## Background
A consortium building a cold submillimetre camera for a space telescope needs a beam steering mirror mechanism. It tilts a small flat mirror quickly about a horizontal axis, to switch between a source and empty sky, and slowly about an upright axis, to fill in the picture. A small instrument workshop builds it to order, two a year.

## Goals
- Reflecting face at least 28 mm across.
- Fast axis: ±2.3°, 2 Hz, settled in 30 ms. Slow axis: ±0.5°, 1 Hz, settled in 100 ms.
- Three years of continuous use without service.
- Without power, the fast axis rests within 0.4° of centre.
- No single electrical fault may stop either axis.
- About €40,000 a unit, with no money for dedicated tooling.

## Constraints
- 4 K, in vacuum. The drives may release 5 mW while both axes are held at their limits.
- Launch: 50 g in any direction, cold and unpowered. The camera's vibration specification asks that the mirror's suspension have no resonance below 700 Hz, apart from tilting.
- At most 1,000 g, and 105 wide, 115 deep and 150 mm high with its plugs off.
- Aluminium optical bench, x right, y back, z up, in mm: M5 bolts at (−1.2, −12.8), (−25, 75) and (17.5, 75); 4 mm dowels at (24.8, 5.5) and (−36, 75). The centre of the mirror's face is at (0, 8, 93.8). Both beams pass through the front.
- Electronics: ±15 V, 75 mA at most per drive, warm or cold. Two 37-way MIL-DTL-83513 sockets, on the left.
- A partner's calibration source shines out through the mirror's centre from behind: 5 mm pilot, 9.4 mm body, two M2 screws 14.4 mm apart.
- The workshop has three-axis milling machines but no wire erosion. One technician does all the assembly.

**Design reasoning**

## What cold, launch and three years ask

Three years at 2 Hz is 2 × 9.5 × 10⁷ s = 190 million fast cycles, with no oil at 4 K. The fast throw is 4.6° in 30 ms, so the fast stage must be light. At launch each kilogram pulls with 50 × 9.81 = 490 N. The bench is aluminium, so the structure is aluminium 6061-T6 too and shrinks with it.

## How the mirror hangs and what pushes it

| Choice | Taken | Rejected | Why it loses |
|---|---|---|---|
| Bearings | Flexure pivots | Dry ball bearings | Balls roll to and fro over about 2° of race, 190 million times, and nothing returns the mirror to centre |
| | Bought pivots | One-piece machined flexure | Needs wire erosion, which the workshop lacks |
| Drive | Moving magnets, fixed coils | Moving coils | Wires flex at every cycle, and heat must leave through thin leaves |
| | | Piezo stacks | ±2.3° at 14 mm radius is 1.1 mm of stroke: a 1.1 m stack at 0.1 % strain |
| Axis order | Fast axis inside | Fast axis outside | It would swing about 54 g instead of 15 g |

So the mirror chops on two pivots in a frame, and the frame jiggles on two more in the housing. The axes cross at (0, 12.8, 93.8). All pivots are 7.94 mm in diameter and 12.7 mm long.

## Torque on each axis

There is no gearing. Each channel has two coils per axis, in series.

| | Chop (fast) | Jiggle (slow) |
|---|---|---|
| Range | ±2.53° | ±0.57° |
| Two pivots' spring | 0.82 mN·m/° | 6.46 mN·m/° |
| Hold at the end, cold (estimate) | 2.1 mN·m | 3.8 mN·m |
| Motor, rated / peak | 3.3 / 4.2 mN·m | 4.1 / 7.6 mN·m |
| Holding current | 2.1/56 = 38 mA | 3.8/190 = 20 mA |
| Load rating of one pivot | 25 N | 245 N |

The pivots can't be alike. The chop magnets' pull on their cores takes about 4.1 mN·m/° from jiggle, while its other magnets add 3.2. Soft pivots would leave 0.82 + 3.2 − 4.1 = −0.1, and the frame would not centre. Stiff pivots in chop would need 6.46 × 2.53 = 16 mN·m, four times the motor's peak.

The jiggle magnets slide parallel to their poles, so 0.4 mm of air is enough. The chop magnets also swing sideways with the frame. They get 1.85 mm a side, which also limits their pull, and two facing cores cancel the side force.

## A mirror that balances itself

The disc is 32.5 mm across and lies wholly in front of the chop axis. A rocker behind it carries two magnets, 18.5 mm back, and balances it. Mirror and rocker are one piece. Two brass weights balance the frame and are filed to trim.

## Steel pivots in an aluminium frame

At 4 K the pivots are about 0.03 mm too long for the frame. A stiff ring would overload the chop pivots. The frame therefore has four blades at 45°, each with two 1.3 mm necks that bend. Between the necks a blade is 3.5 mm thick, and it is 6.9 mm deep so that it doesn't twist.

Sleeves round the pivots catch the stages if a leaf is overloaded, with about 0.06 mm of radial room. Set screws stop chop at 3° and jiggle at 0.9°.

## A housing that holds the air gaps

One billet carries gimbal and motors on a 5.5 mm bulkhead and 3 mm side walls. Bolted plates would add joints between magnets and poles that stand 0.4 mm apart. The jiggle brackets slide between rails with 0.1 mm of room at each end and are centred with feelers. The back slopes at 25°. A front baffle has a two-lobed opening, 47.3 by 50.5 mm, for the beams in and out.

## Pieces at two units a year

At €40,000 a unit and two a year, no die or mould pays. Repeated pieces share one machining program: two frame halves, two brackets, four coil blocks.

| Pieces | Material | Process and what it asks |
|---|---|---|
| Base plate, housing, baffle | Aluminium 6061-T6 | Milled; corners of at least 3.1 mm in the deep pockets |
| Mirror | Aluminium 6061-T6 | Milled, face diamond turned; needs a rim to grip |
| Frame halves, pivot mounts, brackets, motor blocks, sensor holders | Aluminium 6061-T6 | Milled; open to straight cutters |
| Chop and jiggle sleeves | Aluminium 6061-T6 | Turned, then milled |
| Balance weights | Brass C360 | Milled |
| Rear cover | Aluminium 6061-T6 | Laser cut, flat |
| Core laminations, shields | Electrical steel M400-50A | Laser cut; core edges ground, shields formed |
| Sensor targets | Steel DC01 | Laser cut, nickel plated |
| Terminal boards | FR4 | Etched |

Bought: pivots, coils of 1,800 turns, samarium-cobalt magnets, magnetoresistive position sensors, thermometers, connectors, screws and dowels. The calibration source comes from the partner.

## Two channels of wiring

Each channel has its own socket, loom, board, coils, position sensors and thermometer. A loom uses 30 of 37 contacts. No wire crosses the chop axis. Only the two chop sensors' leads cross the jiggle axis, in slack loops that bend by ±0.57°. Cold joints are soldered and staked with epoxy.

## Order of assembly and service

1. Dowel the housing to the base. Bond magnets, pivots and cores into their pieces.
2. Close the frame halves round the mirror, then slide in the chop sleeves. Their bonds take up the pivots' lengths. Set the chop stops now, because the chop motors will cover them.
3. Fit the gimbal from the front, then both jiggle motors.
4. Fit the chop motors and the calibration source from behind.
5. Feed each wired board lengthwise through its connector's cut-out, then solder it.
6. Set the jiggle stops; fit cover and baffle.

With the baffle off, the pivot clamps face the technician, so jiggle zero can be trimmed with the motors in place.

## Check against the brief

| Target | Verdict |
|---|---|
| Face 28 mm | Met: 32.5 mm, with a 2.8 mm hole for the calibration source |
| ±2.3°, ±0.5° | Travel met: ±2.53°, ±0.57°; torque to be tested |
| 30 ms, 100 ms | To be tested; the throws take 4.6/250 = 18 ms and 1/25 = 40 ms |
| Three years | To be tested: the chop pivots' fatigue over 190 million cycles under their cold load |
| 4 K, vacuum | To be tested; nothing is oiled, and screws in blind holes are vented |
| Rest within 0.4° | To be tested; cores off centre give an estimated 0.17° |
| One electrical fault | Broken circuit: met, as all coils, sensors and looms are doubled. Short circuit: open, as a shorted cold coil brakes its axis. A chop pair shorted at its board takes up to 0.056²/1.76 × 4.4 rad/s = 7.8 mN·m at 250°/s, and a jiggle pair up to 0.19²/1.76 × 0.44 rad/s = 9.0 mN·m at 25°/s. Both are above the motors' peaks of 4.2 and 7.6, so neither axis can keep its speed. Coil leads, their pads and their loom wires need a second layer of insulation |
| 5 mW | To be tested; with coils near 0.88 Ω cold, 2 × 0.88 × (0.038² + 0.020²) = 3.2 mW |
| 50 g | To be tested |
| 700 Hz | To be tested; estimate 726 Hz |
| 1,000 g | Met by estimate: 800 g; to be weighed |
| Size | Met: 92 × 104 × 133 mm |
| ±15 V, 75 mA | Holding met: 2 × 88 Ω × 0.038 A = 6.7 V warm. Peak to be tested: 75 mA takes 13.2 V warm, which leaves only 1.8 V for the harness and amplifier; the buyer must say what these take |
| Bench, sockets, source | Met: bolts and dowels at the given places, face centre at y = 12.8 − 4.8 = 8; two 37-way sockets on the left; 5 mm pilot, screws 2 × 7.2 = 14.4 mm apart |
| €40,000 | Not costed; bought pivots, repeated pieces and no tooling serve it |

Weak spots:
- **Chop pivots.** Cold shrinkage loads each along its length with an estimated 16 to 18 N, and launch adds about 6 N. That is up to 24 N against 25 N. Thinner necks would relieve them but lower a resonance that has only 26 Hz in hand. Before release, both must be worked out over the necks' tolerance; if either fails, the blades or the pivots must change.
- **Jiggle magnets.** Each stands on one small epoxy pad, and local stress in the magnet may come near its strength when cold. A sample joint must be cycled first. A dovetail keeps a loose magnet to 0.2 mm of lift, half the air gap.
- **Core steel.** Its permeability at 4 K is still to be measured, and the torque figures depend on it.

design.py (build123d, millimetres) builds the pieces and their assembly, and ends with product, the parts list, where each made piece names the folder of its shop programs. Its other words: bodies: what moves as one, the first standing still; joins: how the copies of a body hold; joints: a tree, each at 0 in the pose drawn; cables: drawn only; order: each copy with the way it comes from, and how far; show: about six seconds of the product at work; part_of: the larger machine; in_place: wound, tied or threaded where it sits; yearly: how many are made in a year; spec: the ratings, loads, sizes and flows of such a product; drives: what moves each axis; tools: tool points with their payload. Part 1 of 2:

FILE: design.py
"""SPIRE beam steering mirror: a cryogenic two-axis gimbal on flexure pivots, driven by moving magnets."""
from math import atan2, cos, degrees, radians, sin, tan

from build123d import *


# ---- Screw sizes: pitch, tap drill, clearance hole ----
THREAD = {2: (0.4, 1.6, 2.2), 2.18: (0.454, 1.8, 2.4), 2.5: (0.45, 2.05, 2.7), 3: (0.5, 2.5, 3.2), 4: (0.7, 3.3, 4.5)}
LEAD_IN, M2_COUNTERBORE, M2_COUNTERSINK = 0.3, 4.1, 4.5
TAP_DEPTH = dict(baffle=6.5, cover=4, hub=4, side=5.7, block=4.7)

# ---- Housing: x = 0 under the mirror, y = 0 on the front face, z = 0 on the bench ----
HALF_W, FOOT_RIGHT = 41.3, 33.7
BOTTOM, TOP = 8.5, 131.5
TOP_DEPTH, FOOT_DEPTH, SLOPE = 27.2, 83, 25
STEP_Z = 32.8  # the right wall steps out behind the baffle
WALL, REAR_WALL, FLOOR_Z = 3, 4, 12.2
BAY_DEPTH, BAY_FILLET, POCKET_R = 28, 1.5, 3.1
RIB_Z, SHELF_Z = (33, 38), (56, 59)
BULKHEAD = (25.5, 31)
RAIL_X = 31.5  # the gimbal cavity's corners are left standing as rails for the motor brackets
RAIL_ROOM = 0.1  # at each end of a bracket, which is centred by like feelers in its two air gaps before its screws are tightened
REAR_R = 6.5
AXIS_Y, AXIS_Z = 12.8, 93.8
SLOT_X, SLOT_Y, SLOT_W, SLOT_L = 24.8, 12.1, 3.6, 15
VENT_X, VENT_Z, VENT_D = 23.4, 15.8, 4
FRONT_SCREW = (0, 10.3)
REAR_SCREWS = [(-26, 60), (18.5, 60)]
DOWELS = [(x, y - 9) for x, y in REAR_SCREWS]
BENCH_REAR, BENCH_CLEAR = [(-25, 75), (17.5, 75)], 11  # an M5 bolt and its washer pass cover and floor
WINDOW_RIB, WINDOW_R, WINDOW_FRONT, WINDOW_SILL = 4, 2, 31.5, 62.3
BRACE_AT, BRACE_ANGLE = (37.2, 70.2), 21.5
SOCKET_Y, SOCKET_Z = (41.4, 55.8), 35
BAFFLE_SCREWS = [(x, z) for z in (129.4, 34.9) for x in (-39.2, 39.2)]

# ---- Base plate ----
BASE_LEFT, BASE_RIGHT, BASE_FRONT, BASE_BACK = -47.5, 32.2, -0.3, 86.3
PLATE_Z, RIM_Z, RIM_W = (2.6, 5.5), 10.5, 2.7
RIM_PAD_Y, RIM_R = (4.3, 14.2), 2
LUG_AT, LUG_R, LUG_FOOT_HALF = (-1.2, -12.8), 5, 8.8
LUG_FOOT_BACK = -2
REAR_FOOT_Y, REAR_FOOT_W, PAD_D = 69, 30, 10
BENCH_HOLE, BENCH_DOWEL_D = 5.5, 4  # M5 bolts and 4 mm dowels of the optical bench
BENCH_DOWELS = [(SLOT_X, 5.5), (-36, 75)]
BENCH_SLOT, BENCH_LEAD_IN = 5, 0.5  # the rear dowel stands in a slot that points at the front one
BENCH_SLOT_ANGLE = degrees(atan2(BENCH_DOWELS[1][1] - BENCH_DOWELS[0][1], BENCH_DOWELS[1][0] - BENCH_DOWELS[0][0]))

# ---- Baffle ----
TRAY_DEPTH, TRAY_Z, TRAY_CHAMFER = 12.5, (39.6, 125.6), 1.2
TRAY_SKIN, TRAY_WALL, TRAY_ROOF = 1, 1.5, 1.1
FLANGE_DEPTH, FLANGE_Z = 6.3, (34.7, 131.7)
EAR_W, SEAT_DEPTH, SEAT_D, RAMP_R = 11.8, 2.3, 7.2, 3
TAB_HALF, TAB_Z, TAB_BACK, TAB_CORNER = 13.3, (131.75, 133), 14.3, 5.5
LEFT_LOBE = dict(x=(-22.9, 7.7), z=(72.4, 117.8), top_r=14.5, bottom_r=12)
RIGHT_LOBE = dict(x=(-12.6, 24.4), z=(67.3, 115), top_r=12.5, bottom_r=18.4)

# ---- Rear cover, in heights above the bench ----
COVER_T, COVER_Z, COVER_SCREW_Z = 1, (12, 64.2), (14.6, 61.7)

# ---- Gimbal: sizes from the point where the axes cross ----
CHOP_RANGE, JIGGLE_RANGE = 2.53, 0.57
PIVOT_D, PIVOT_L, PIVOT_SLEEVE = 7.94, 12.7, 6.05  # 5/16 inch cantilever flexure pivot
CORE_RELIEF = (7, 0.4)  # under a pivot's end, so that only its sleeve seats and the other half's core runs free
END_PLAY = 0.1  # between a pivot's outer end and the lip behind it; the pivot's length holds +-0.08
SLEEVE_D, CAPTURE_D, LIP, LAUNCH_GAP = 10, 8.07, 0.5, 0.3
BOND_D, BOND_L, BOND_SETBACK = 7.98, 2.5, 0.2  # a sleeve holds its pivot on a short land beside the split, which leaves little steel to shrink against
BOND = 0.05  # glue line
MIRROR_D, MIRROR_HOLE = 32.5, 2.8
FACE_Y, BACK_Y = -4.8, 0  # the disc lies wholly before the chop axis and balances the rocker behind it
POCKET_Y, MIRROR_RIM, MIRROR_RIB, MIRROR_CORNER, ROOT_R = -1.7, 2.2, 2.6, 2.6, 2.1
CUP_D, CUP_X, CUP_BORE = 9.4, (15, 20.3), 8  # closed rings, which shrink tight on the pivots when cold
CHOP_PIVOT_X, CHOP_SLEEVE_X = 16.8, CUP_X[1] + LAUNCH_GAP
CHOP_SLEEVE_D = SLEEVE_D - 0.05  # slides and turns in the frame's seat until the front screws close it
COLLAR, COLLAR_T = (16, 11), 1  # oval, so that its ends shut the jiggle magnets' slots
JIGGLE_MAGNET = (7, 4, 3)  # along the motion, across it, and through the poles
# Cold, aluminium shrinks 0.2 % more than a magnet. So each jiggle magnet stands on one small, thick pad of epoxy, which takes that up with 10 to 16 MPa
# of mean shear, and touches nothing else. Its dovetail slot keeps it: should the pad fail, it lifts 0.2, half of its air gap.
MAGNET_BEVEL, MAGNET_EDGE, MAGNET_PAD, PAD_HOLE = 1, 0.2, (2.5, 0.4), 1.2
DOVETAIL_ROOM, DOVETAIL_R, DOVETAIL_LAND, DOVETAIL_WALL = 0.15, 0.8, 0.3, 0.8
CHOP_MAGNET_D, CHOP_MAGNET_T, CHOP_MAGNET_Y, CHOP_MAGNET_Z = 6, 1.5, 18.5, 13.6
RING_D, RING_LIP, RING_HOLE = 7.8, 0.4, 5  # a chop magnet seats on its ring's lip, in the middle of the rocker
ROCKER_ROOT, ROCKER_KNEE, ROCKER_TIP = (6, 10), 4.5, 1.6  # heights at the disc, where the arm turns, and half its height at the ring
ROCKER_T, ROCKER_BACK = CHOP_MAGNET_T + 2 * RING_LIP, CHOP_MAGNET_Y + RING_D / 2

# Each sensor looks at its axis along a radius, so that an iron strip slides across its two resistors at one gap and half covers both at rest.
# The resistors lie in the line of the pins, a strip's width apart. A flat on the collar, parallel to that line, clocks the sensor in its seat.
SENSOR_D, SENSOR_L, SENSOR_COLLAR, SENSOR_PIN, SENSOR_GAP = 5, 4, (6, 0.8), 0.8, 0.2
TARGET_L, TARGET_W, TARGET_T = 5, 1.5, 0.8
CHOP_SENSOR_X, CHOP_TARGET_Y, JIGGLE_TARGET_X = 10.6, 4, 31.2  # the strips slide +-0.18 and +-0.31
POST_X, POST_HALF, POST_Y, SLEEVE_END_X = 8, 1.5, 3.6, 31  # the strips lie in grooves of the mirror's posts and the chop sleeves' ends
CHOP_COLLAR_Y, JIGGLE_FACE_X = CHOP_TARGET_Y + SENSOR_GAP + SENSOR_L, JIGGLE_TARGET_X + SENSOR_GAP
SEAT_R, SEAT_FRONT, KEY_FLAT = 3.5, 5.1, SENSOR_D / 2 + 0.03

BOSS_R, BOSS_X, CLEAR_R, CLEAR_CONE, FLARE_Y = 6.4, (14.5, 26.9), 16.8, 30, -3
LUG_X, LUG_Y, LUG_Z, LUG_CORNER, SPLIT_GAP, CLAMP_SCREW_Y = 22.7, 11.2, 3.5, 1, 0.4, 8.8
FIN_X, FIN_HALF, FIN_TOP, FIN_BLEND = LUG_X - DOVETAIL_WALL, 4.5, 9.6, 2
DOVETAIL_HALF, DOVETAIL_FLOOR = JIGGLE_MAGNET[0] / 2 + DOVETAIL_ROOM, FIN_TOP - JIGGLE_MAGNET[2] - MAGNET_PAD[1]
PAD_X, FRAME_DOWEL_X = 18.2, 20.6
CLAMP_WASHER = (2.7, 4.5, 1)  # bore, outside, thickness
MOTOR_X = (LUG_X + BOSS_X[1]) / 2
# The frame's arms are four blades at 45 degrees. At 4 K the steel pivots are 0.03 too long on both axes; the diamond of blades takes that up
# by growing wider and lower. Each blade bends at two short necks, and is thick between them and deep, so that it doesn't twist under the mirror.
ARM_Y, ARM_EDGES = (1.3, CHOP_COLLAR_Y), (19.2, 24.2)  # backs flush with the sensor's seat; where the blades' faces would cut the axes
NECK_T, NECK_R, ARM_ROOT = 1.3, 1.6, (5.5, 17.5)  # the root is the corner (x, z) to which a blade runs on over the hub's back
HUB_HALF, HUB_FRONT, HUB_Z, HUB_CHAMFER = 8.5, -9.7, (19.3, 22.3), 1.4
HUB_BACK, HUB_BLOCK_Z, HUB_FLOOR, JIGGLE_PIVOT_Z = 7.3, 15, 18.6, 19.3
WEIGHT_SCREWS = [(x, -6.8) for x in (-5.7, 5.7)]
SLEEVE_SCREWS = [(x, 4.8) for x, _ in WEIGHT_SCREWS]
SLEEVE_FLANGE_T = 1.8
SLEEVE_FRONT, SKIRT_Z = -4, 27.3
WEIGHT_HALF, WEIGHT_Y, WEIGHT_CHAMFER = 3.4, (-9.3, -6.4), 0.8
WEIGHT_TOP, WEIGHT_CLEAR = 34.2, 0.3  # the weights balance the frame's blades and sensors, and are filed to trim
MOUNT_Z, MOUNT_R, MOUNT_LUG, MOUNT_SLIT = (SKIRT_Z + LAUNCH_GAP, 34.2), 6, (8.6, 5.2), 0.8
MOUNT_STEM, MOUNT_FOOT, MOUNT_FOOT_T, MOUNT_SCREW_X, MOUNT_CLAMP_X, MOUNT_MID = 4.8, 13.9, 3.5, 11.3, 6.3, 30.1
MOUNT_BORE = 8  # H7: the pivot turns freely in the open clamp, whose screw takes up the 0.06 by closing the slit 0.2
MOUNT_LIP = JIGGLE_PIVOT_Z + PIVOT_L + END_PLAY
WALL_Y, WALL_BACK = BULKHEAD[0] - AXIS_Y, BULKHEAD[1] - AXIS_Y
INNER_X = HALF_W - WALL

# Set screws stop both stages on solid metal: chop on the back of the mirror's rim, jiggle on the frame's rear pads
CHOP_STOP, CHOP_STOP_AT, JIGGLE_STOP, JIGGLE_STOP_AT = 3, (-3.2, 14.8), 0.9, (21, LUG_Z / 2)
STOP_L, STOP_TIP, STOP_BOSS_R = 6, 1.5, 2
CHOP_STOP_Y = BACK_Y + (CHOP_STOP_AT[1] + STOP_TIP / 2) * tan(radians(CHOP_STOP))
JIGGLE_STOP_Y = LUG_Y + (JIGGLE_STOP_AT[0] + STOP_TIP / 2) * tan(radians(JIGGLE_STOP))

# ---- Motors: a core's poles lie on z = 0 and its legs run up z ----
CORE_W, CORE_LEG, CORE_L, CORE_YOKE, SHEET_T, SHEETS = 10, 3.5, 17, 4, 0.5, 6
STACK = SHEETS * SHEET_T
LID_T, COIL_BUILD, COIL_POCKET, COIL_POCKET_R = 2, 2.7, (16, 10), 2.6
POTTING = 0.15  # epoxy beside the stacked cores and round the formed shields; the poles are bonded flush with the lid
POLE_WINDOW = (CORE_W + 2 * BOND, STACK + 2 * POTTING)  # its ends place a core's ground edges within 0.05 along the magnet's stroke
WINDOW_RELIEF = 2.2  # the cutter runs out sideways at each end of the window, which leaves room for the core's square corners
COIL_L = CORE_L - CORE_YOKE - LID_T
SHIELD_W, SHIELD_Z, SHIELD_R = 10.4, (2.5, 18.5), 0.5
BLOCK_X, BLOCK_HALF, BLOCK_Z, BLOCK_CHAMFER = (15.5, 30.6), 12.2, (10, 31), 1
FACET = (3.6, 6.1, 7)
BLOCK_SCREW_Y, BLOCK_SCREW_Z, LEAD_Z, LEAD_HOLE = 9.8, 13.5, 26, 2.5
BRACKET_FRONT, BRACKET_HALF, BRACKET_LEAD_IN = -16.9, 30, 0.8
BRACKET_CHAMFER = POCKET_R + 0.4  # clears the cavity's round corners, so that a bracket seats flat on the wall even hard against a rail
GUSSETS = [(7.3, 15.8, 18.1), (-10.4, 16.6, -29.3)]  # height of the root, and the tip's x and height
SIDE_SCREWS = [(-9.2, 18), (-9.2, 6), (-9.2, -6), (-9.2, -18), (5.5, 12), (5.5, -12)]
THERMO_AT = (-11.9, -1.2)
THERMO_X, THERMO_D, THERMO_T, THERMO_LEAD_X = 33.3, 6, 4.4, 35.6
BRACKET_FACE_HALF, BRACKET_LAND = BRACKET_HALF - BRACKET_CHAMFER, 1  # a land stands between each chamfer and the lightening pocket
BRACKET_POCKET, BRACKET_SEAT_X = ((-5.7, 3.3), (BRACKET_LAND - BRACKET_FACE_HALF, BRACKET_FACE_HALF - BRACKET_LAND)), 34.6
LEDGE_H, LEDGE_Y, LEDGE_Z = 0.8, 2.2, (7, BLOCK_Z[0])  # the coil blocks' pole faces are set against two ledges
SLEEVE_WAY = SLEEVE_D + 1.4  # a groove in which the bracket slides past the chop sleeve's end
CHOP_GAP = 1.85  # wide, so that the chop magnets' pull on their cores stays well under what centres the jiggle stage
CHOP_POLE_X = CHOP_MAGNET_T / 2 + CHOP_GAP
CHOP_CORE_Z = CHOP_MAGNET_Z + 0.4  # the magnet rests a little toward the bare leg, which evens the torque at both ends of the throw
CHOP_BLOCK_X, CHOP_BLOCK_Z, BRIDGE_Y, BRIDGE_CHAMFER = 21.6, (5, 23), (23.5, 25), 2.8
CHOP_FOOT_Z, CHOP_FOOT_T, CHOP_SCREW, CHOP_DOWEL_Z = 29, 2.5, (17, 26.1), 25.9
CHOP_WINDOW_X, CHOP_WINDOW_R, GAP_ROOF = 22.7, 1.6, 3
GROOVE_Z, GROOVE_W, GROOVE_DEPTH = (10.5, 7.5), 2, 0.7  # the far coil's leads and a jiggle sensor's are potted in two grooves across the block's back
HOLDER_D, HOLDER_R, HOLDER_T, HOLDER_SCREW = 7, (4, 3), 3.3, 7.6  # the holder's flange is faced to suit, to set the sensor's gap
HOLDER_NOSE, HOLDER_SEAT = JIGGLE_FACE_X - THERMO_X, JIGGLE_FACE_X + SENSOR_L - THERMO_X
SOURCE_D, SOURCE_L, SOURCE_PILOT, SOURCE_SCREW_X, SOURCE_EAR_T = 9.4, 10, 5, 7.2, 2

# ---- Wiring ----
BOARD_X, BOARD_SIZE, BOARD_R, BOARD_T, BOARD_SCREW = 29, (10, 47), 1, 1.6, 19.5
PAD_PITCH, LEAD_PADS_X, LOOM_PADS_X = 1.6, -1.5, 2.3
PADS = dict(upper_jiggle=2, near_chop=2, far_chop=2, calibrator=2, thermometer=2, chop_sensor=3, jiggle_sensor=3, lower_jiggle=2)
PAD_ROW = sum(PADS.values()) * PAD_PITCH
RELIEF_L, RELIEF_W, RELIEF_DEPTH = PAD_ROW + 4, 5.2, 1.5  # room under a board for the loom's solder joints; no pad comes within 0.9 of the housing
LOOM_BEAD = (4.4, PAD_ROW + 1.6, 3)
JACK_PITCH, SOCKET_FLANGE, SOCKET_SHELL, SOCKET_BODY = 32.13, (7.8, 37.7, 2.35), (6.3, 27.6, 4.9), (6.86, 27.94, 8)  # MIL-DTL-83513, 37 ways
SOCKET_CUT_OUT, SOCKET_R = (7.2, 28.3), 1.6
WIRE_D, LEAD_D, LOOM_D, LEAD_SLEEVE = 0.25, 0.5, 2.4, (1.2, 10)  # the sleeve's bore and length
FAN_D, FAN_END = 1, 2  # the redundant loom's wires on their way from its end to the board's holes
TAPE, TAPE_GAP, KNOT, MARKER_Z, MARKER_L = (1.8, 0.3), 0.2, 1, 69, 4
CROSSING_X, CROSSING_D, CROSSING_BORE = 11, 3, 2.2  # a chop sensor's lead passes freely through a lined hole and loops to its board
CLIP_X, CLIP_REACH, CLIP_BAND, SPACER = 16.1, 6.6, (4.5, 0.4), (2.7, 4.5, 10)  # the spacers lift the main loom clear of all fine leads
CLIP_BORE, CLIP_LINER = LOOM_D - 0.2, (5.5, 0.6)  # shut, a clip's liner squeezes the loom by 0.2
CLIP_R = CLIP_BORE / 2 + CLIP_LINER[1] + CLIP_BAND[1]
CLIP_Y = WALL_BACK + SPACER[2] + CLIP_R
REAR_TIES, BRACE_TIES = (104.4, 92.5, 79.6, 74.1), (79.6, 73.6, 71.2)  # heights on the ribs' centre lines

UP = (Align.CENTER, Align.CENTER, Align.MIN)
DOWN = (Align.CENTER, Align.CENTER, Align.MAX)


def slope_y(z, inset=0.0):
    """The sloping back at height z, or a line that runs inset inside it."""
    return TOP_DEPTH + (TOP - z) * tan(radians(SLOPE)) - inset / cos(radians(SLOPE))


def brace_y(z, aside=0.0):
    """The centre line of the diagonal rib between the windows, or a line beside it."""
    return BRACE_AT[0] + (z - BRACE_AT[1]) * tan(radians(BRACE_ANGLE)) + aside / cos(radians(BRACE_ANGLE))


def windows():
    """Corners (y, z) of the two triangular windows in the left wall."""
    def meet(a, b):
        z = (b(0) - a(0)) / (a(1) - a(0) - b(1) + b(0))
        return a(z), z
    back, edge = (lambda z: slope_y(z, WINDOW_RIB)), (lambda z: WINDOW_FRONT)
    before, behind = (lambda z: brace_y(z, -WINDOW_RIB / 2)), (lambda z: brace_y(z, WINDOW_RIB / 2))
    return ([meet(edge, back), meet(edge, before), meet(before, back)],
            [meet(behind, back), (behind(WINDOW_SILL), WINDOW_SILL), (back(WINDOW_SILL), WINDOW_SILL)])


def front(y):
    """Sketch plane (x, z) that faces the front."""
    return Plane.XZ.offset(-y)


def side(x):
    """Sketch plane (y, z) that faces right."""
    return Plane.YZ.offset(x)


def span(a, b, r=0.0, mode=Mode.ADD):
    """A rectangle over the ranges a and b, with corners of radius r."""
    with Locations((sum(a) / 2, sum(b) / 2)):
        size = abs(a[1] - a[0]), abs(b[1] - b[0])
        return RectangleRounded(*size, r, mode=mode) if r else Rectangle(*size, mode=mode)


def bore(mouths, into, d, depth, lead_in=0.0):
    """Flat-ended holes from these points along the direction into."""
    with Locations(*[Plane(origin=m, z_dir=into) for m in mouths]):
        Cylinder(d / 2, depth, align=UP, mode=Mode.SUBTRACT)
        if lead_in:
            Cone(d / 2 + lead_in, d / 2, lead_in, align=UP, mode=Mode.SUBTRACT)


def blind_thread(mouths, into, d, depth):
    """Tapped holes, drilled two pitches deeper."""
    pitch, core, _ = THREAD[d]
    bore(mouths, into, core, depth + 2 * pitch)
    bore(mouths, into, d, depth)


def turned(points):
    """The section (radius, z) of a round piece."""
    with BuildSketch(Plane.XZ) as section:
        Polygon(*points, align=None)
    return section.sketch


def both(spots):
    """These (x, z) places and their twins half a turn round the mirror's normal."""
    return [(s * x, s * z) for s in (1, -1) for x, z in spots]


def in_wall(spots, y=BULKHEAD[1]):
    """Points on the bulkhead for (x, z) places measured from the mirror's centre."""
    return [(x, y, AXIS_Z + z) for x, z in spots]


MOUNT_SCREWS = [(-MOUNT_SCREW_X, MOUNT_MID), (MOUNT_SCREW_X, MOUNT_MID)]
CHOP_SCREWS = [(-CHOP_SCREW[0], CHOP_SCREW[1]), CHOP_SCREW]
BOARD_SCREWS = [(BOARD_X, BOARD_SCREW), (BOARD_X, -BOARD_SCREW)]
LEAD_WAYS = [(MOTOR_X, LEAD_Z), (MOTOR_X, -LEAD_Z), (THERMO_LEAD_X, 0)]
SMALL_SCREWS = [(SOURCE_SCREW_X, 0), JIGGLE_STOP_AT]
WALL_DOWELS = [(0, MOUNT_MID), (0, CHOP_DOWEL_Z)]
JACKS = [(y, SOCKET_Z + s * JACK_PITCH / 2) for y in SOCKET_Y for s in (1, -1)]
COVER_SCREWS = [(s * (HALF_W - REAR_WALL / 2) if s < 0 or z > STEP_Z else FOOT_RIGHT - REAR_WALL / 2, z) for z in COVER_SCREW_Z for s in (-1, 1)]
SLOPE_NORMAL = Vector(0, cos(radians(SLOPE)), sin(radians(SLOPE)))
DOWEL_D, DOWEL_DEPTH, MOUNT_DOWEL_D, MOUNT_DOWEL_DEPTH, FIT = 3, 4.5, 2.5, 3, 0.02  # dowels are FIT tight in one piece and FIT loose in the other
DOWEL_SLOT = 3.5  # the housing's second dowel only clocks it


def make_base_plate():
    rim_x, rim_y = BASE_LEFT + RIM_W, BASE_BACK - RIM_W
    tip = LUG_AT[1] - LUG_R * 2 ** 0.5
    reach = BASE_FRONT - tip
    with BuildPart() as base:
        with BuildSketch() as outline:
            Polygon((BASE_LEFT, BASE_FRONT), (LUG_AT[0] - reach, BASE_FRONT), (LUG_AT[0], tip), (LUG_AT[0] + reach, BASE_FRONT),
                    (BASE_RIGHT, BASE_FRONT), (BASE_RIGHT, BASE_BACK), (BASE_LEFT, BASE_BACK), align=None)
            fillet(outline.vertices().group_by(Axis.Y)[1].sort_by(Axis.X)[1:3], POCKET_R)
            fillet(outline.vertices().sort_by(Axis.Y)[0], LUG_R)
        extrude(amount=PLATE_Z[1])
        # relief underneath, which leaves three feet
        with BuildSketch():
            span((BASE_LEFT, BASE_RIGHT), (tip, REAR_FOOT_Y))
            span((LUG_AT[0] - LUG_FOOT_HALF, LUG_AT[0] + LUG_FOOT_HALF), (tip, LUG_FOOT_BACK), mode=Mode.SUBTRACT)
            span((BASE_LEFT + REAR_FOOT_W, BASE_RIGHT - REAR_FOOT_W + 8), (REAR_FOOT_Y, BASE_BACK))
        extrude(amount=PLATE_Z[0], mode=Mode.SUBTRACT)
        # rim, with the pad that the housing's side is set against
        with BuildSketch(Plane.XY.offset(PLATE_Z[1])) as rim:
            pad_x = -HALF_W - 0.1
            Polygon((BASE_LEFT, BASE_FRONT), (rim_x, BASE_FRONT), (rim_x, RIM_PAD_Y[0]), (pad_x, RIM_PAD_Y[0]), (pad_x, RIM_PAD_Y[1]), (rim_x, RIM_PAD_Y[1]),
                    (rim_x, rim_y), (BASE_RIGHT, rim_y), (BASE_RIGHT, BASE_BACK), (BASE_LEFT, BASE_BACK), align=None)
            fillet([v for v in rim.vertices() if abs(v.X - rim_x) < 0.01 and v.Y > 0], RIM_R)
        extrude(amount=RIM_Z - PLATE_Z[1])
        # three pads under the housing
        with BuildSketch(Plane.XY.offset(PLATE_Z[1])):
            with Locations(FRONT_SCREW):
                Circle(PAD_D / 2)
            for screw, dowel in zip(REAR_SCREWS, DOWELS):
                with Locations((screw[0], (screw[1] + dowel[1]) / 2)):
                    SlotCenterToCenter(screw[1] - dowel[1], PAD_D, rotation=90)
        extrude(amount=BOTTOM - PLATE_Z[1])
        bore([(*p, BOTTOM) for p in (FRONT_SCREW, *REAR_SCREWS)], (0, 0, -1), 4, BOTTOM)
        bore([(*p, BOTTOM) for p in DOWELS], (0, 0, -1), DOWEL_D - FIT, BOTTOM, LEAD_IN)
        bore([(*p, PLATE_Z[1]) for p in (LUG_AT, *BENCH_REAR)], (0, 0, -1), BENCH_HOLE, BOTTOM, LEAD_IN)
        # hole and slot for the bench's dowels, which enter from below
        bore([(*BENCH_DOWELS[0], PLATE_Z[0])], (0, 0, 1), BENCH_DOWEL_D + FIT, BOTTOM, BENCH_LEAD_IN)
        with BuildSketch():
            with Locations(BENCH_DOWELS[1]):
                SlotOverall(BENCH_SLOT, BENCH_DOWEL_D + FIT, rotation=BENCH_SLOT_ANGLE)
        extrude(amount=PLATE_Z[1], mode=Mode.SUBTRACT)
        chamfer(base.edges(Select.LAST).group_by(Axis.Z)[0], BENCH_LEAD_IN)
    return base.part


def make_housing():
    with BuildPart() as housing:
        with BuildSketch(side(-HALF_W)):
            knee = TOP - (FOOT_DEPTH - TOP_DEPTH) / tan(radians(SLOPE))
            Polygon((0, BOTTOM), (FOOT_DEPTH, BOTTOM), (FOOT_DEPTH, knee), (TOP_DEPTH, TOP), (0, TOP), align=None)
        extrude(amount=2 * HALF_W)
        with BuildSketch(front(0)):
            span((FOOT_RIGHT, HALF_W), (BOTTOM, STEP_Z))
        extrude(amount=-FOOT_DEPTH, mode=Mode.SUBTRACT)
        # open lower bay
        with BuildSketch(front(0)):
            span((-INNER_X, FOOT_RIGHT - WALL), (FLOOR_Z, RIB_Z[0]), POCKET_R)
        extrude(amount=-BAY_DEPTH, mode=Mode.SUBTRACT)
        fillet(housing.edges().filter_by_position(Axis.Y, BAY_DEPTH - 0.01, BAY_DEPTH + 0.01).filter_by_position(Axis.Z, FLOOR_Z - 0.1, RIB_Z[0] + 0.1)
               .filter_by_position(Axis.X, -INNER_X - 0.1, FOOT_RIGHT - WALL + 0.1), BAY_FILLET)
        # gimbal cavity and the lightening pocket under it
        with BuildSketch(front(0)):
            span((-RAIL_X, RAIL_X), (SHELF_Z[1], TOP - WALL), POCKET_R)
            span((-INNER_X, INNER_X), (AXIS_Z - BRACKET_HALF - RAIL_ROOM, AXIS_Z + BRACKET_HALF + RAIL_ROOM), POCKET_R)
            span((-INNER_X, INNER_X), (RIB_Z[1], SHELF_Z[0]), POCKET_R)
        extrude(amount=-BULKHEAD[0], mode=Mode.SUBTRACT)
        # wiring compartment
        with BuildSketch(front(BULKHEAD[1])) as rear:
            x, step = HALF_W - REAR_WALL, STEP_Z + REAR_WALL
            Polygon((-x, FLOOR_Z), (FOOT_RIGHT - REAR_WALL, FLOOR_Z), (FOOT_RIGHT - REAR_WALL, step), (x, step), (x, TOP), (-x, TOP), align=None)
            fillet([v for v in rear.vertices() if v.Y < FLOOR_Z + 1 or v.Y < step + 1 and v.X > x - 1], REAR_R)
        extrude(amount=-FOOT_DEPTH, mode=Mode.SUBTRACT)
        # bulkhead: windows for the chop motors, seats, threads and lead ways
        with BuildSketch(front(BULKHEAD[0])):
            for s in (1, -1):
                span((-CHOP_WINDOW_X, CHOP_WINDOW_X), (AXIS_Z + s * (CHOP_BLOCK_Z[0] - 0.1), AXIS_Z + s * (CHOP_BLOCK_Z[1] + 0.1)), CHOP_WINDOW_R)
        extrude(amount=BULKHEAD[0] - BULKHEAD[1], mode=Mode.SUBTRACT)
        with BuildSketch(front(BULKHEAD[1])):
            with Locations(*[(s * (BOARD_X + LOOM_PADS_X), AXIS_Z) for s in (1, -1)]):
                SlotOverall(RELIEF_L, RELIEF_W, rotation=90)
        extrude(amount=RELIEF_DEPTH, mode=Mode.SUBTRACT)
        forward, through = (0, -1, 0), BULKHEAD[1] - BULKHEAD[0]
        bore(in_wall([(0, 0)]), forward, SOURCE_PILOT, through, LEAD_IN)
        bore(in_wall(both([(CROSSING_X, 0)])), forward, CROSSING_D, through)
        bore(in_wall(both(SMALL_SCREWS + CHOP_SCREWS)), forward, 2, through)
        bore(in_wall(both([*MOUNT_SCREWS, (CLIP_X, 0)])), forward, 2.5, through)
        bore(in_wall(both(WALL_DOWELS)), forward, MOUNT_DOWEL_D - FIT, through)
        bore(in_wall(both(LEAD_WAYS)), forward, LEAD_HOLE, through)
        bore(in_wall(both(BOARD_SCREWS)), forward, 3, through)
        bore([(x, BULKHEAD[1], VENT_Z) for x in (-VENT_X, VENT_X)], forward, VENT_D, through)
        # left wall: windows and connector cut-outs
        with BuildSketch(side(-HALF_W)) as cuts:
            for corners in windows():
                Polygon(*corners, align=None)
            fillet(cuts.vertices(), WINDOW_R)
            with Locations(*[(y, SOCKET_Z) for y in SOCKET_Y]):
                RectangleRounded(*SOCKET_CUT_OUT, SOCKET_R)
        extrude(amount=REAR_WALL, mode=Mode.SUBTRACT)
        bore([(-HALF_W, *p) for p in JACKS], (1, 0, 0), 2.18, REAR_WALL)  # 2-56 UNC
        for s in (1, -1):
            bore([(s * HALF_W, AXIS_Y + y, AXIS_Z + z) for y, z in SIDE_SCREWS], (-s, 0, 0), THREAD[2.5][2], WALL)
        blind_thread([(x, 0, z) for x, z in BAFFLE_SCREWS], (0, 1, 0), 2.5, TAP_DEPTH["baffle"])
        blind_thread([(x, slope_y(z), z) for x, z in COVER_SCREWS], -SLOPE_NORMAL, 2, TAP_DEPTH["cover"])
        # floor; the front screw's hole runs on through the shelves and the roof for the key
        with BuildSketch(Plane.XY.offset(BOTTOM)):
            with Locations((-SLOT_X, SLOT_Y), (SLOT_X, SLOT_Y)):
                SlotOverall(SLOT_L, SLOT_W, rotation=90)
            with Locations(*BENCH_REAR):
                Circle(BENCH_CLEAR / 2)
            with Locations(*REAR_SCREWS):
                Circle(THREAD[4][2] / 2)
            with Locations(DOWELS[1]):
                SlotOverall(DOWEL_SLOT, DOWEL_D + FIT)
        extrude(amount=FLOOR_Z - BOTTOM, mode=Mode.SUBTRACT)
        bore([(*FRONT_SCREW, BOTTOM)], (0, 0, 1), THREAD[4][2], TOP - BOTTOM)
        bore([(*p, BOTTOM) for p in DOWELS], (0, 0, 1), DOWEL_D + FIT, FLOOR_Z - BOTTOM, LEAD_IN)
    return housing.part


def make_baffle():
    ramp, ear = TAB_Z[1] - FLANGE_Z[1], FLANGE_Z[0] - STEP_Z
    with BuildPart() as baffle:
        # flange with its lower ears and the root of the tab
        with BuildSketch(front(0)) as flange:
            half = [(HALF_W - EAR_W - ear, FLANGE_Z[0]), (HALF_W - EAR_W, STEP_Z), (HALF_W, STEP_Z), (HALF_W, FLANGE_Z[1]), (TAB_HALF + ramp, FLANGE_Z[1]), (TAB_HALF, TAB_Z[1])]
            Polygon(*half, *[(-x, z) for x, z in reversed(half)], align=None)
            fillet([v for v in flange.vertices() if abs(v.X) < HALF_W - 1 and STEP_Z + 1 < v.Y < TAB_Z[0]], RAMP_R)
        extrude(amount=FLANGE_DEPTH)
        with BuildSketch(side(0)):
            Polygon((-FLANGE_DEPTH, FLANGE_Z[1] - TRAY_CHAMFER), (-FLANGE_DEPTH + TRAY_CHAMFER + ramp, TAB_Z[1]), (-FLANGE_DEPTH, TAB_Z[1]), align=None)
        extrude(amount=HALF_W, both=True, mode=Mode.SUBTRACT)
        # raised tray
        with BuildSketch(front(-FLANGE_DEPTH)):
            span((-HALF_W, HALF_W), TRAY_Z)
        extrude(amount=TRAY_DEPTH - FLANGE_DEPTH)
        chamfer(baffle.faces().sort_by(Axis.Y)[0].edges(), TRAY_CHAMFER)
        # tab over the key hole in the housing's roof
        with BuildSketch(Plane.XY.offset(TAB_Z[0])) as tab:
            span((-TAB_HALF, TAB_HALF), (0, TAB_BACK))
            chamfer(tab.vertices().group_by(Axis.Y)[-1], TAB_CORNER)
        extrude(amount=TAB_Z[1] - TAB_Z[0])
        with BuildSketch(front(0)):
            span((-HALF_W + TRAY_WALL, HALF_W - TRAY_WALL), (TRAY_Z[0] + TRAY_WALL, TRAY_Z[1] - TRAY_ROOF), POCKET_R)
        extrude(amount=TRAY_DEPTH - TRAY_SKIN, mode=Mode.SUBTRACT)
        # opening: one lobe for the beam that comes in, one for the beam that leaves
        for lobe in (LEFT_LOBE, RIGHT_LOBE):
            with BuildSketch(front(0)) as opening:
                span(lobe["x"], lobe["z"])
                fillet(opening.vertices().group_by(Axis.Y)[-1], lobe["top_r"])
                fillet(opening.vertices().group_by(Axis.Y)[0], lobe["bottom_r"])
            extrude(amount=TRAY_DEPTH, mode=Mode.SUBTRACT)
        # screw seats, open to the corners
        with BuildSketch(front(-SEAT_DEPTH)):
            for x, z in BAFFLE_SCREWS:
                out_x, out_z = (1 if x > 0 else -1), (1 if z > AXIS_Z else -1)
                span((x - out_x * SEAT_D / 2, x + out_x * SEAT_D), (z - out_z * (SEAT_D / 2 - 0.4), z + out_z * SEAT_D), POCKET_R)
        extrude(amount=FLANGE_DEPTH, mode=Mode.SUBTRACT)
        bore([(x, 0, z) for x, z in BAFFLE_SCREWS], (0, -1, 0), THREAD[2.5][2], SEAT_DEPTH)
    return baffle.part


def up_slope(z):
    """Distance up the sloping back from the cover's lower edge."""
    return (z - COVER_Z[0]) / cos(radians(SLOPE))


def make_rear_cover():
    """Lies in the housing's back plane: x as seen from behind, y up the slope."""
    with BuildPart() as cover:
        with BuildSketch() as outline:
            step, top = up_slope(STEP_Z), up_slope(COVER_Z[1])
            Polygon((-FOOT_RIGHT, 0), (HALF_W, 0), (HALF_W, top), (-HALF_W, top), (-HALF_W, step), (-FOOT_RIGHT, step), align=None)
            fillet(outline.vertices(), 1)
            with Locations(*[(-x, up_slope(z)) for x, z in COVER_SCREWS]):
                Circle(THREAD[2][2] / 2, mode=Mode.SUBTRACT)
            # upright ways for the rear bench bolts and their key
            for x, y in BENCH_REAR:
                with Locations((-x, (slope_y(COVER_Z[0]) - y + COVER_T / 2 * cos(radians(SLOPE))) / sin(radians(SLOPE)))):
                    SlotOverall((BENCH_CLEAR + COVER_T) / sin(radians(SLOPE)), BENCH_CLEAR, rotation=90, mode=Mode.SUBTRACT)
        extrude(amount=COVER_T)
    return cover.part


def make_mirror():
    """Mirror and chop stage in one piece."""
    with BuildPart() as stage:
        with BuildSketch(front(FACE_Y)):
            Circle(MIRROR_D / 2)
        extrude(amount=FACE_Y - BACK_Y)
        # lightening pockets
        with BuildSketch(front(BACK_Y)) as pockets:
            Circle(MIRROR_D / 2 - MIRROR_RIM)
            for turn in (0, 90):
                Rectangle(MIRROR_D, 2 * MIRROR_RIB, rotation=turn, mode=Mode.SUBTRACT)
            fillet(pockets.vertices(), MIRROR_CORNER)
        extrude(amount=BACK_Y - POCKET_Y, mode=Mode.SUBTRACT)
        for s in (1, -1):
            # post with the groove for a sensor's target
            with BuildSketch(front(BACK_Y)):
                span((s * POST_X, s * CUP_X[0]), (-POST_HALF, POST_HALF))
            extrude(amount=BACK_Y - POST_Y)
            with BuildSketch(front(POST_Y)):
                with Locations((s * CHOP_SENSOR_X, 0)):
                    SlotCenterToCenter(TARGET_L + 2 * POTTING, TARGET_W + 2 * BOND)
            extrude(amount=POST_Y - CHOP_TARGET_Y + TARGET_T, mode=Mode.SUBTRACT)
            # cup for a chop pivot
            with BuildSketch(side(s * CUP_X[0])):
                Circle(CUP_D / 2)
            extrude(amount=s * (CUP_X[1] - CUP_X[0]))
            bore([(s * CUP_X[1], 0, 0)], (-s, 0, 0), CUP_BORE, CUP_X[1] - CHOP_PIVOT_X, LEAD_IN)
            bore([(s * CHOP_PIVOT_X, 0, 0)], (-s, 0, 0), *CORE_RELIEF)
        # rocker: two arms, each with a ring for its magnet
        with BuildSketch(side(0)) as rocker:
            inner, outer = ROCKER_ROOT
            Polygon((POCKET_Y, inner), (ROCKER_KNEE, inner), (CHOP_MAGNET_Y, CHOP_MAGNET_Z - ROCKER_TIP), (CHOP_MAGNET_Y, CHOP_MAGNET_Z + ROCKER_TIP),
                    (ROCKER_KNEE, outer), (BACK_Y, outer), (BACK_Y, CHOP_MAGNET_Z), (POCKET_Y, CHOP_MAGNET_Z), align=None)
            with Locations((CHOP_MAGNET_Y, CHOP_MAGNET_Z)):
                Circle(RING_D / 2)
            fillet([v for v in rocker.vertices() if ROCKER_KNEE + 1 < v.X < CHOP_MAGNET_Y or v.X > POCKET_Y and abs(v.Y - outer) < 0.01], ROOT_R)
            mirror(about=Plane.XZ)
        extrude(amount=ROCKER_T / 2, both=True)
        seats = [(ROCKER_T / 2, CHOP_MAGNET_Y, s * CHOP_MAGNET_Z) for s in (1, -1)]
        bore(seats, (-1, 0, 0), CHOP_MAGNET_D + 2 * BOND, ROCKER_T - RING_LIP, LEAD_IN)
        bore(seats, (-1, 0, 0), RING_HOLE, ROCKER_T)
        bore([(0, FACE_Y, 0)], (0, 1, 0), MIRROR_HOLE, BACK_Y - FACE_Y)
    return stage.part

def make_frame_half():
    """Upper half of the jiggle frame; the lower is the same piece, half a turn round the mirror's normal."""
    inner, outer = ARM_EDGES
    notch = outer - (NECK_T - NECK_R * (2 ** 0.5 - 1)) * 2 ** 0.5
    flank_x, flank_z = notch - HUB_BLOCK_Z, notch - BOSS_X[0]
    with BuildPart() as frame:
        # blades behind the mirror with their necks, the block in which they meet, and the boss of the chop stop
        for y, back in ((ARM_Y[0], HUB_BACK), (HUB_BACK, ARM_Y[1])):
            with BuildSketch(front(y)) as blades:
                half = [(flank_x, HUB_BLOCK_Z), (flank_x, inner - flank_x), (inner - flank_z, flank_z), (BOSS_X[0], flank_z), (BOSS_X[0], 0), (outer, 0),
                        (HUB_HALF, outer - HUB_HALF), (HUB_HALF, HUB_Z[1])]
                Polygon(*half, *[(-x, z) for x, z in reversed(half)], align=None)
                fillet([v for v in blades.vertices() if abs(abs(v.X) + v.Y - notch) < 0.01], NECK_R)
                if back == HUB_BACK:
                    with Locations(CHOP_STOP_AT):
                        Circle(STOP_BOSS_R)
                else:
                    span((-PAD_X, PAD_X), (0, ARM_ROOT[1]), mode=Mode.INTERSECT)
                    span((-ARM_ROOT[0], ARM_ROOT[0]), (0, ARM_ROOT[1]), mode=Mode.SUBTRACT)
            extrude(amount=y - back)
        # hub and its flange
        with BuildSketch(Plane.XY.offset(HUB_BLOCK_Z)):
            Circle(BOSS_R)
            span((-BOSS_R, BOSS_R), (ARM_Y[0], BOSS_R), mode=Mode.SUBTRACT)
        extrude(amount=HUB_Z[0] - HUB_BLOCK_Z)
        with BuildSketch(side(0)) as flange:
            span((HUB_FRONT, HUB_BACK), HUB_Z)
            chamfer(flange.vertices().group_by(Axis.X)[0].sort_by(Axis.Y)[0], HUB_CHAMFER)
        extrude(amount=HUB_HALF, both=True)
        for s in (1, -1):
            # clamp boss
            with BuildSketch(side(s * BOSS_X[0])):
                Circle(BOSS_R)
                span((-BOSS_R, BOSS_R), (-BOSS_R, 0), mode=Mode.SUBTRACT)
            extrude(amount=s * (BOSS_X[1] - BOSS_X[0]))
            # front lug, rear pad, and the fin, which blends into the lug
            with BuildSketch() as lug:
                span((s * LUG_X, s * BOSS_X[1]), (-LUG_Y, 0))
                fillet([v for v in lug.vertices() if v.Y < -1 and abs(v.X) < MOTOR_X], LUG_CORNER)
                span((s * PAD_X, s * BOSS_X[1]), (0, LUG_Y))
            extrude(amount=LUG_Z)
            with BuildSketch(side(s * FIN_X)):
                span((-FIN_HALF, FIN_HALF), (0, FIN_TOP))
            extrude(amount=s * (BOSS_X[1] - FIN_X))
            with BuildSketch(side(s * LUG_X)):
                span((-FIN_HALF - FIN_BLEND, -FIN_HALF), (LUG_Z, LUG_Z + FIN_BLEND))
                with Locations((-FIN_HALF - FIN_BLEND, LUG_Z + FIN_BLEND)):
                    Circle(FIN_BLEND, mode=Mode.SUBTRACT)
            extrude(amount=s * (BOSS_X[1] - LUG_X))
            # dovetail slot for a magnet, open at the outer end, and the hole through which its pad is injected
            with BuildSketch(side(s * LUG_X)) as slot:
                knee, lip = FIN_TOP - MAGNET_BEVEL + DOVETAIL_ROOM * tan(radians(45 / 2)), FIN_TOP - DOVETAIL_LAND
                half = [(DOVETAIL_HALF, DOVETAIL_FLOOR), (DOVETAIL_HALF, knee), (DOVETAIL_HALF + knee - lip, lip), (DOVETAIL_HALF + knee - lip, FIN_TOP)]
                Polygon(*half, *[(-y, z) for y, z in reversed(half)], align=None)
                fillet([v for v in slot.vertices() if v.Y < knee + 0.01], DOVETAIL_R)
            extrude(amount=s * (BOSS_X[1] - LUG_X), mode=Mode.SUBTRACT)
            bore([(s * MOTOR_X, 0, 0)], (0, 0, 1), PAD_HOLE, DOVETAIL_FLOOR)
        # seat of a chop sensor on the split line, with the step that its collar's flat lies against
        for x, back in ((0, CHOP_COLLAR_Y), (CHOP_SENSOR_X + KEY_FLAT, CHOP_COLLAR_Y + SENSOR_COLLAR[1])):
            with BuildSketch(front(SEAT_FRONT)):
                span((CHOP_SENSOR_X, PAD_X), (0, SEAT_R))
                with Locations((CHOP_SENSOR_X, 0)):
                    Circle(SEAT_R)
                span((x, PAD_X), (-SEAT_R, SEAT_R), mode=Mode.INTERSECT)
            extrude(amount=SEAT_FRONT - back)
        bore([(CHOP_SENSOR_X, SEAT_FRONT, 0)], (0, 1, 0), SENSOR_D + BOND, CHOP_COLLAR_Y - SEAT_FRONT)
        # room for the mirror, flared for the beam
        with BuildSketch():
            flare = CLEAR_R + (BOSS_R + FLARE_Y + 0.2) * tan(radians(CLEAR_CONE))
            Polygon((0, ARM_Y[0]), (0, -BOSS_R - 0.2), (flare, -BOSS_R - 0.2), (CLEAR_R, FLARE_Y), (CLEAR_R, ARM_Y[0]), align=None)
        revolve(axis=Axis.Y, mode=Mode.SUBTRACT)
        # seats of the chop sleeves; the halves meet behind them and stand apart in front, so that the front screws squeeze them
        with BuildSketch(side(0)):
            Circle(SLEEVE_D / 2)
            span((-LUG_Y, 0), (0, SPLIT_GAP))
        extrude(amount=BOSS_X[1], both=True, mode=Mode.SUBTRACT)
        bore([(MOTOR_X, y, 0) for y in (-CLAMP_SCREW_Y, CLAMP_SCREW_Y)], (0, 0, 1), 2.5, LUG_Z)
        bore([(-MOTOR_X, y, 0) for y in (-CLAMP_SCREW_Y, CLAMP_SCREW_Y)], (0, 0, 1), THREAD[2.5][2], LUG_Z)
        for s in (1, -1):
            bore([(s * FRAME_DOWEL_X, CLAMP_SCREW_Y, 0)], (0, 0, 1), MOUNT_DOWEL_D - s * FIT, LUG_Z, LEAD_IN)
        bore([(0, 0, HUB_Z[1])], (0, 0, -1), SLEEVE_D, HUB_Z[1] - HUB_FLOOR, LEAD_IN)
        bore([(*p, HUB_Z[1]) for p in WEIGHT_SCREWS], (0, 0, -1), 2, HUB_Z[1] - HUB_Z[0])
        blind_thread([(*p, HUB_Z[1]) for p in SLEEVE_SCREWS], (0, 0, -1), 2, TAP_DEPTH["hub"])
        bore([(CHOP_STOP_AT[0], HUB_BACK, CHOP_STOP_AT[1])], (0, -1, 0), 2, HUB_BACK - ARM_Y[0])
    return frame.part


def sleeve_bore(mouth, split, lip):
    """Corners (radius, z) of a capture sleeve's bore, from its mouth to its lip; split is where the pivot's bonded half begins.
    That half goes in first, so the free half never meets the epoxy, and what is pushed ahead stays in the wider part behind the land."""
    way, wide, land = (1 if lip > mouth else -1), CAPTURE_D / 2, BOND_D / 2
    first, last = split + way * BOND_SETBACK, split + way * (BOND_SETBACK + BOND_L)
    return [(wide + LEAD_IN, mouth), (wide, mouth + way * LEAD_IN), (wide, first - way * 0.1), (land, first), (land, last), (wide, last + way * 0.2),
            (wide, lip), (CORE_RELIEF[0] / 2, lip)]


CHOP_SLEEVE_L, COLLAR_Z = SLEEVE_END_X - CHOP_SLEEVE_X, BOSS_X[1] - CHOP_SLEEVE_X
CHOP_BORE = sleeve_bore(0, CHOP_PIVOT_X + PIVOT_L - PIVOT_SLEEVE - CHOP_SLEEVE_X, CHOP_PIVOT_X + PIVOT_L + END_PLAY - CHOP_SLEEVE_X)
CHOP_FLOOR, TARGET_FLOOR = CHOP_BORE[-1][1] + CORE_RELIEF[1], JIGGLE_TARGET_X - TARGET_T - CHOP_SLEEVE_X


def make_chop_sleeve():
    """Slides into the closed frame up to its collar and is bonded there to the pivot's outer half, so the bond takes up the pivot's length.
    Its mouth stands round the inner half as a launch stop; the groove in its end clocks it and takes a jiggle target"""
    r = CHOP_SLEEVE_D / 2
    with BuildPart() as sleeve:
        revolve(turned([*CHOP_BORE, (CORE_RELIEF[0] / 2, CHOP_FLOOR), (0, CHOP_FLOOR), (0, CHOP_SLEEVE_L), (r - LEAD_IN, CHOP_SLEEVE_L), (r, CHOP_SLEEVE_L - LEAD_IN),
                        (r, LEAD_IN), (r - LEAD_IN, 0)]), Axis.Z)
        with BuildSketch(Plane.XY.offset(COLLAR_Z)):
            SlotOverall(*COLLAR)
            Circle(r, mode=Mode.SUBTRACT)
        extrude(amount=COLLAR_T)
        with BuildSketch(Plane.XY.offset(TARGET_FLOOR)):
            Rectangle(SLEEVE_D, TARGET_W + 2 * BOND)
        extrude(amount=TARGET_T, mode=Mode.SUBTRACT)
    return sleeve.part


SPIGOT_D, SPIGOT_Z = SLEEVE_D - FIT, JIGGLE_PIVOT_Z - LIP - HUB_Z[1]
JIGGLE_BORE = sleeve_bore(SKIRT_Z - HUB_Z[1], JIGGLE_PIVOT_Z + PIVOT_SLEEVE - HUB_Z[1], JIGGLE_PIVOT_Z - HUB_Z[1])


def make_jiggle_sleeve():
    """Bonded to the pivot's inner half, which seats on its lip; its skirt stands round the fixed half as a launch stop. The flange sits on z = 0."""
    r, low, high = SPIGOT_D / 2, SPIGOT_Z, SKIRT_Z - HUB_Z[1]
    with BuildPart() as sleeve:
        with BuildSketch():
            span((-HUB_HALF, HUB_HALF), (SLEEVE_FRONT, HUB_BACK))
            Circle(r - 0.5, mode=Mode.SUBTRACT)
        extrude(amount=SLEEVE_FLANGE_T)
        revolve(turned([*JIGGLE_BORE, (CORE_RELIEF[0] / 2, low), (r - LEAD_IN, low), (r, low + LEAD_IN), (r, high)]), Axis.Z)
        with Locations(*[(*p, SLEEVE_FLANGE_T) for p in SLEEVE_SCREWS]):
            CounterSinkHole(THREAD[2][2] / 2, M2_COUNTERSINK / 2, SLEEVE_FLANGE_T, 90)
    return sleeve.part


def make_balance_weight():
    """Brass bar and block on the front of a hub, centred on the jiggle axis; the bar sits on z = 0."""
    with BuildPart() as weight:
        with BuildSketch():
            span((-HUB_HALF, HUB_HALF), (HUB_FRONT, SLEEVE_FRONT - WEIGHT_CLEAR))
            Circle(SLEEVE_D / 2 + WEIGHT_CLEAR, mode=Mode.SUBTRACT)
        extrude(amount=SLEEVE_FLANGE_T)
        with Locations(*[(*p, SLEEVE_FLANGE_T) for p in WEIGHT_SCREWS]):
            CounterSinkHole(THREAD[2][2] / 2, M2_COUNTERSINK / 2, SLEEVE_FLANGE_T, 90)
        with BuildSketch() as block:
            span((-WEIGHT_HALF, WEIGHT_HALF), WEIGHT_Y)
            chamfer(block.vertices().group_by(Axis.Y)[0], WEIGHT_CHAMFER)
        extrude(amount=WEIGHT_TOP - HUB_Z[1])
    return weight.part


def make_pivot_mount():
    """Split clamp for a jiggle pivot's fixed half, centred on the pivot, with a lip over its end. Its screw faces the open front"""
    low, lug_x, lug_y = MOUNT_Z[0] - MOUNT_MID, *MOUNT_LUG
    with BuildPart() as mount:
        with BuildSketch(Plane.XY.offset(low)) as outline:
            Circle(MOUNT_R)
            span((-MOUNT_STEM, MOUNT_STEM), (0, WALL_Y))
            span((0, lug_x), (-MOUNT_R, lug_y))
            span((-MOUNT_FOOT, MOUNT_FOOT), (WALL_Y - MOUNT_FOOT_T, WALL_Y))
            fillet([v for v in outline.vertices() if abs(abs(v.X) - MOUNT_STEM) < 0.01 and v.Y > lug_y - 0.01], 1.6)
            span((0, lug_x), (-MOUNT_SLIT / 2, MOUNT_SLIT / 2), mode=Mode.SUBTRACT)
            Circle(CORE_RELIEF[0] / 2, mode=Mode.SUBTRACT)
        extrude(amount=MOUNT_Z[1] - MOUNT_Z[0])
        bore([(0, 0, low)], (0, 0, 1), MOUNT_BORE, MOUNT_LIP - MOUNT_Z[0], LEAD_IN)
        bore([(MOUNT_CLAMP_X, -MOUNT_R, 0)], (0, 1, 0), THREAD[2.5][2], MOUNT_R)
        bore([(MOUNT_CLAMP_X, 0, 0)], (0, 1, 0), 2.5, lug_y + 2)
        bore([(x, WALL_Y, 0) for x, _ in MOUNT_SCREWS], (0, -1, 0), THREAD[2.5][2], MOUNT_FOOT_T)
        bore([(0, WALL_Y, 0)], (0, -1, 0), MOUNT_DOWEL_D + FIT, MOUNT_DOWEL_DEPTH + 1, LEAD_IN)
        bore([(0, WALL_Y, 0)], (0, -1, 0), MOUNT_DOWEL_D - 0.15, MOUNT_DOWEL_DEPTH + 1.6)
    return mount.part


def make_motor_bracket():
    """The right-hand bracket, placed from the gimbal's centre; the left is the same piece. Its ends slide between the housing's rails."""
    with BuildPart() as bracket:
        with BuildSketch(side(BLOCK_X[1])) as web:
            span((BRACKET_FRONT, WALL_Y), (-BRACKET_HALF, BRACKET_HALF))
            chamfer(web.vertices().group_by(Axis.X)[-1], BRACKET_LEAD_IN)
        extrude(amount=INNER_X - BLOCK_X[1])
        with BuildSketch(front(0)):
            with Locations((INNER_X, BRACKET_HALF), (INNER_X, -BRACKET_HALF)):
                RegularPolygon(BRACKET_CHAMFER, 4)
        extrude(amount=-BRACKET_FRONT, both=True, mode=Mode.SUBTRACT)
        with BuildSketch(front(BRACKET_FRONT)):
            for (root, tip_x, tip_z), end in zip(GUSSETS, (BRACKET_HALF, -BRACKET_HALF)):
                Polygon((BLOCK_X[1], root), (BLOCK_X[1], end), (tip_x, end), (tip_x, tip_z), align=None)
        extrude(amount=BRACKET_FRONT + BLOCK_HALF)
        # ledges for the coil blocks, and the way for the chop sleeve's end
        with BuildSketch(side(BLOCK_X[1])):
            for s in (1, -1):
                span((LEDGE_Y, WALL_Y), [s * z for z in LEDGE_Z])
        extrude(amount=-LEDGE_H)
        with BuildSketch(side(BLOCK_X[1])):
            with Locations((WALL_Y / 2, 0)):
                SlotCenterToCenter(WALL_Y + 0.4, SLEEVE_WAY)
        extrude(amount=JIGGLE_FACE_X - BLOCK_X[1], mode=Mode.SUBTRACT)
        # recesses for thermometer and sensor holder, their lead groove, and the lightening pocket
        with BuildSketch(side(THERMO_X)):
            with Locations(THERMO_AT):
                Circle(THERMO_D / 2 + 0.2)
            Circle(HOLDER_R[0] + 0.3)
            span((THERMO_AT[0], WALL_Y), (-2.1, 2.1))
            span(*BRACKET_POCKET, 2.1)
        extrude(amount=INNER_X - THERMO_X, mode=Mode.SUBTRACT)
        inward, thick = (-1, 0, 0), INNER_X - BLOCK_X[1]
        bore([(THERMO_X, 0, 0)], inward, HOLDER_D, thick, LEAD_IN)
        bore([(THERMO_X, 0, -HOLDER_SCREW)], inward, 2, thick)
        bore([(INNER_X, *THERMO_AT)], inward, THREAD[2.5][2], thick)
        blind_thread([(INNER_X, *p) for p in SIDE_SCREWS], inward, 2.5, TAP_DEPTH["side"])
        with Locations(*[Plane(origin=(INNER_X, a * BLOCK_SCREW_Y, b * BLOCK_SCREW_Z), z_dir=(1, 0, 0)) for a in (1, -1) for b in (1, -1)]):
            CounterBoreHole(THREAD[2][2] / 2, M2_COUNTERBORE / 2, INNER_X - BRACKET_SEAT_X, thick)
    return bracket.part


def coil_pocket(poles, depth, ahead=0.0):
    """Room for one core with its coil and shield, behind a lid with a window that runs on ahead of the poles; poles is the core's own plane."""
    with BuildSketch(poles.offset(LID_T)) as pocket:
        RectangleRounded(*COIL_POCKET, COIL_POCKET_R)
    extrude(pocket.sketch, amount=depth - LID_T, mode=Mode.SUBTRACT)
    with BuildSketch(poles.offset(-ahead)) as window:
        Rectangle(*POLE_WINDOW)
        with GridLocations(POLE_WINDOW[0] - WINDOW_RELIEF, 1, 2, 1):
            SlotCenterToCenter(POLE_WINDOW[1], WINDOW_RELIEF, rotation=90)
    extrude(window.sketch, amount=ahead + LID_T, mode=Mode.SUBTRACT)


def make_coil_block():
    """The upper right jiggle coil block, placed from the gimbal's centre; the other three are the same piece."""
    with BuildPart() as block:
        with BuildSketch(front(0)) as section:
            span(BLOCK_X, BLOCK_Z)
            chamfer(section.vertices().group_by(Axis.X)[0].sort_by(Axis.Y)[-1], BLOCK_CHAMFER)
        extrude(amount=BLOCK_HALF, both=True)
        # facets that clear the beam
        for s in (1, -1):
            corner = Vector(BLOCK_X[0], s * BLOCK_HALF, BLOCK_Z[0])
            split(bisect_by=Plane(origin=corner + (FACET[0], 0, 0), z_dir=(1 / FACET[0], -s / FACET[1], 1 / FACET[2])))
        coil_pocket(Plane(origin=(MOTOR_X, 0, BLOCK_Z[0]), x_dir=(0, 1, 0), z_dir=(0, 0, 1)), BLOCK_Z[1] - BLOCK_Z[0])
        bore([(MOTOR_X, -BLOCK_HALF, LEAD_Z)], (0, 1, 0), LEAD_HOLE, 2 * BLOCK_HALF)
        blind_thread([(BLOCK_X[1], s * BLOCK_SCREW_Y, BLOCK_SCREW_Z) for s in (1, -1)], (-1, 0, 0), 2, TAP_DEPTH["block"])
    return block.part


def make_chop_motor_block():
    """The upper block, placed from the gimbal's centre: two coil pockets face each other across the magnet's gap"""
    with BuildPart() as block:
        with BuildSketch(front(WALL_Y)):
            span((-CHOP_BLOCK_X, CHOP_BLOCK_X), CHOP_BLOCK_Z)
        extrude(amount=WALL_Y - BRIDGE_Y[1])
        chamfer(block.faces().sort_by(Axis.Y)[0].edges().filter_by(Axis.X), LEAD_IN)
        chamfer(block.faces().sort_by(Axis.Y)[-1].edges().sort_by(Axis.Z)[-1], BRIDGE_CHAMFER)
        with BuildSketch(front(WALL_BACK)) as foot:
            span((-CHOP_BLOCK_X, CHOP_BLOCK_X), (CHOP_BLOCK_Z[1], CHOP_FOOT_Z))
            fillet(foot.vertices().group_by(Axis.Y)[-1], 2.5)
        extrude(amount=-CHOP_FOOT_T)
        with BuildSketch(front(WALL_Y)):
            span((-CHOP_POLE_X, CHOP_POLE_X), (0, CHOP_BLOCK_Z[1] - GAP_ROOF), 2.1)
        extrude(amount=WALL_Y - BRIDGE_Y[0], mode=Mode.SUBTRACT)
        for s in (1, -1):
            coil_pocket(Plane(origin=(s * CHOP_POLE_X, CHOP_MAGNET_Y, CHOP_CORE_Z), x_dir=(0, 0, 1), z_dir=(s, 0, 0)), CHOP_BLOCK_X - CHOP_POLE_X, CHOP_POLE_X)
        with Locations(*[Plane(origin=(x, WALL_BACK + CHOP_FOOT_T, z), z_dir=(0, 1, 0)) for x, z in CHOP_SCREWS]):
            CounterSinkHole(THREAD[2][2] / 2, M2_COUNTERSINK / 2, CHOP_FOOT_T, 90)
        # a dowel centres the gap on the mirror's rocker
        bore([(0, WALL_BACK, CHOP_DOWEL_Z)], (0, 1, 0), MOUNT_DOWEL_D + FIT, CHOP_FOOT_T, LEAD_IN)
        with BuildSketch(front(BRIDGE_Y[1])):
            with Locations(*[(0, z) for z in GROOVE_Z]):
                Rectangle(2 * CHOP_BLOCK_X, GROOVE_W)
        extrude(amount=GROOVE_DEPTH, mode=Mode.SUBTRACT)
    return block.part


def make_lamination():
    """Core sheet."""
    with BuildPart() as sheet:
        with BuildSketch() as outline:
            span((-CORE_W / 2, CORE_W / 2), (0, CORE_L))
            chamfer(outline.vertices().group_by(Axis.Y)[0], LEAD_IN)
            span((CORE_LEG - CORE_W / 2, CORE_W / 2 - CORE_LEG), (0, CORE_L - CORE_YOKE), mode=Mode.SUBTRACT)
        extrude(amount=SHEET_T)
    return sheet.part


SHIELD_HALF = COIL_POCKET[1] / 2 - POTTING


def make_shield():
    """Soft magnetic hood over a coil, placed from the core's poles"""
    with BuildPart() as shield:
        with BuildSketch(side(0)) as section:
            span((-SHIELD_HALF, SHIELD_HALF), SHIELD_Z)
            fillet(section.vertices().group_by(Axis.Y)[-1], SHIELD_R + SHEET_T)
            span((SHEET_T - SHIELD_HALF, SHIELD_HALF - SHEET_T), (0, SHIELD_Z[1] - SHEET_T), SHIELD_R, Mode.SUBTRACT)
        extrude(amount=SHIELD_W / 2, both=True)
    return shield.part
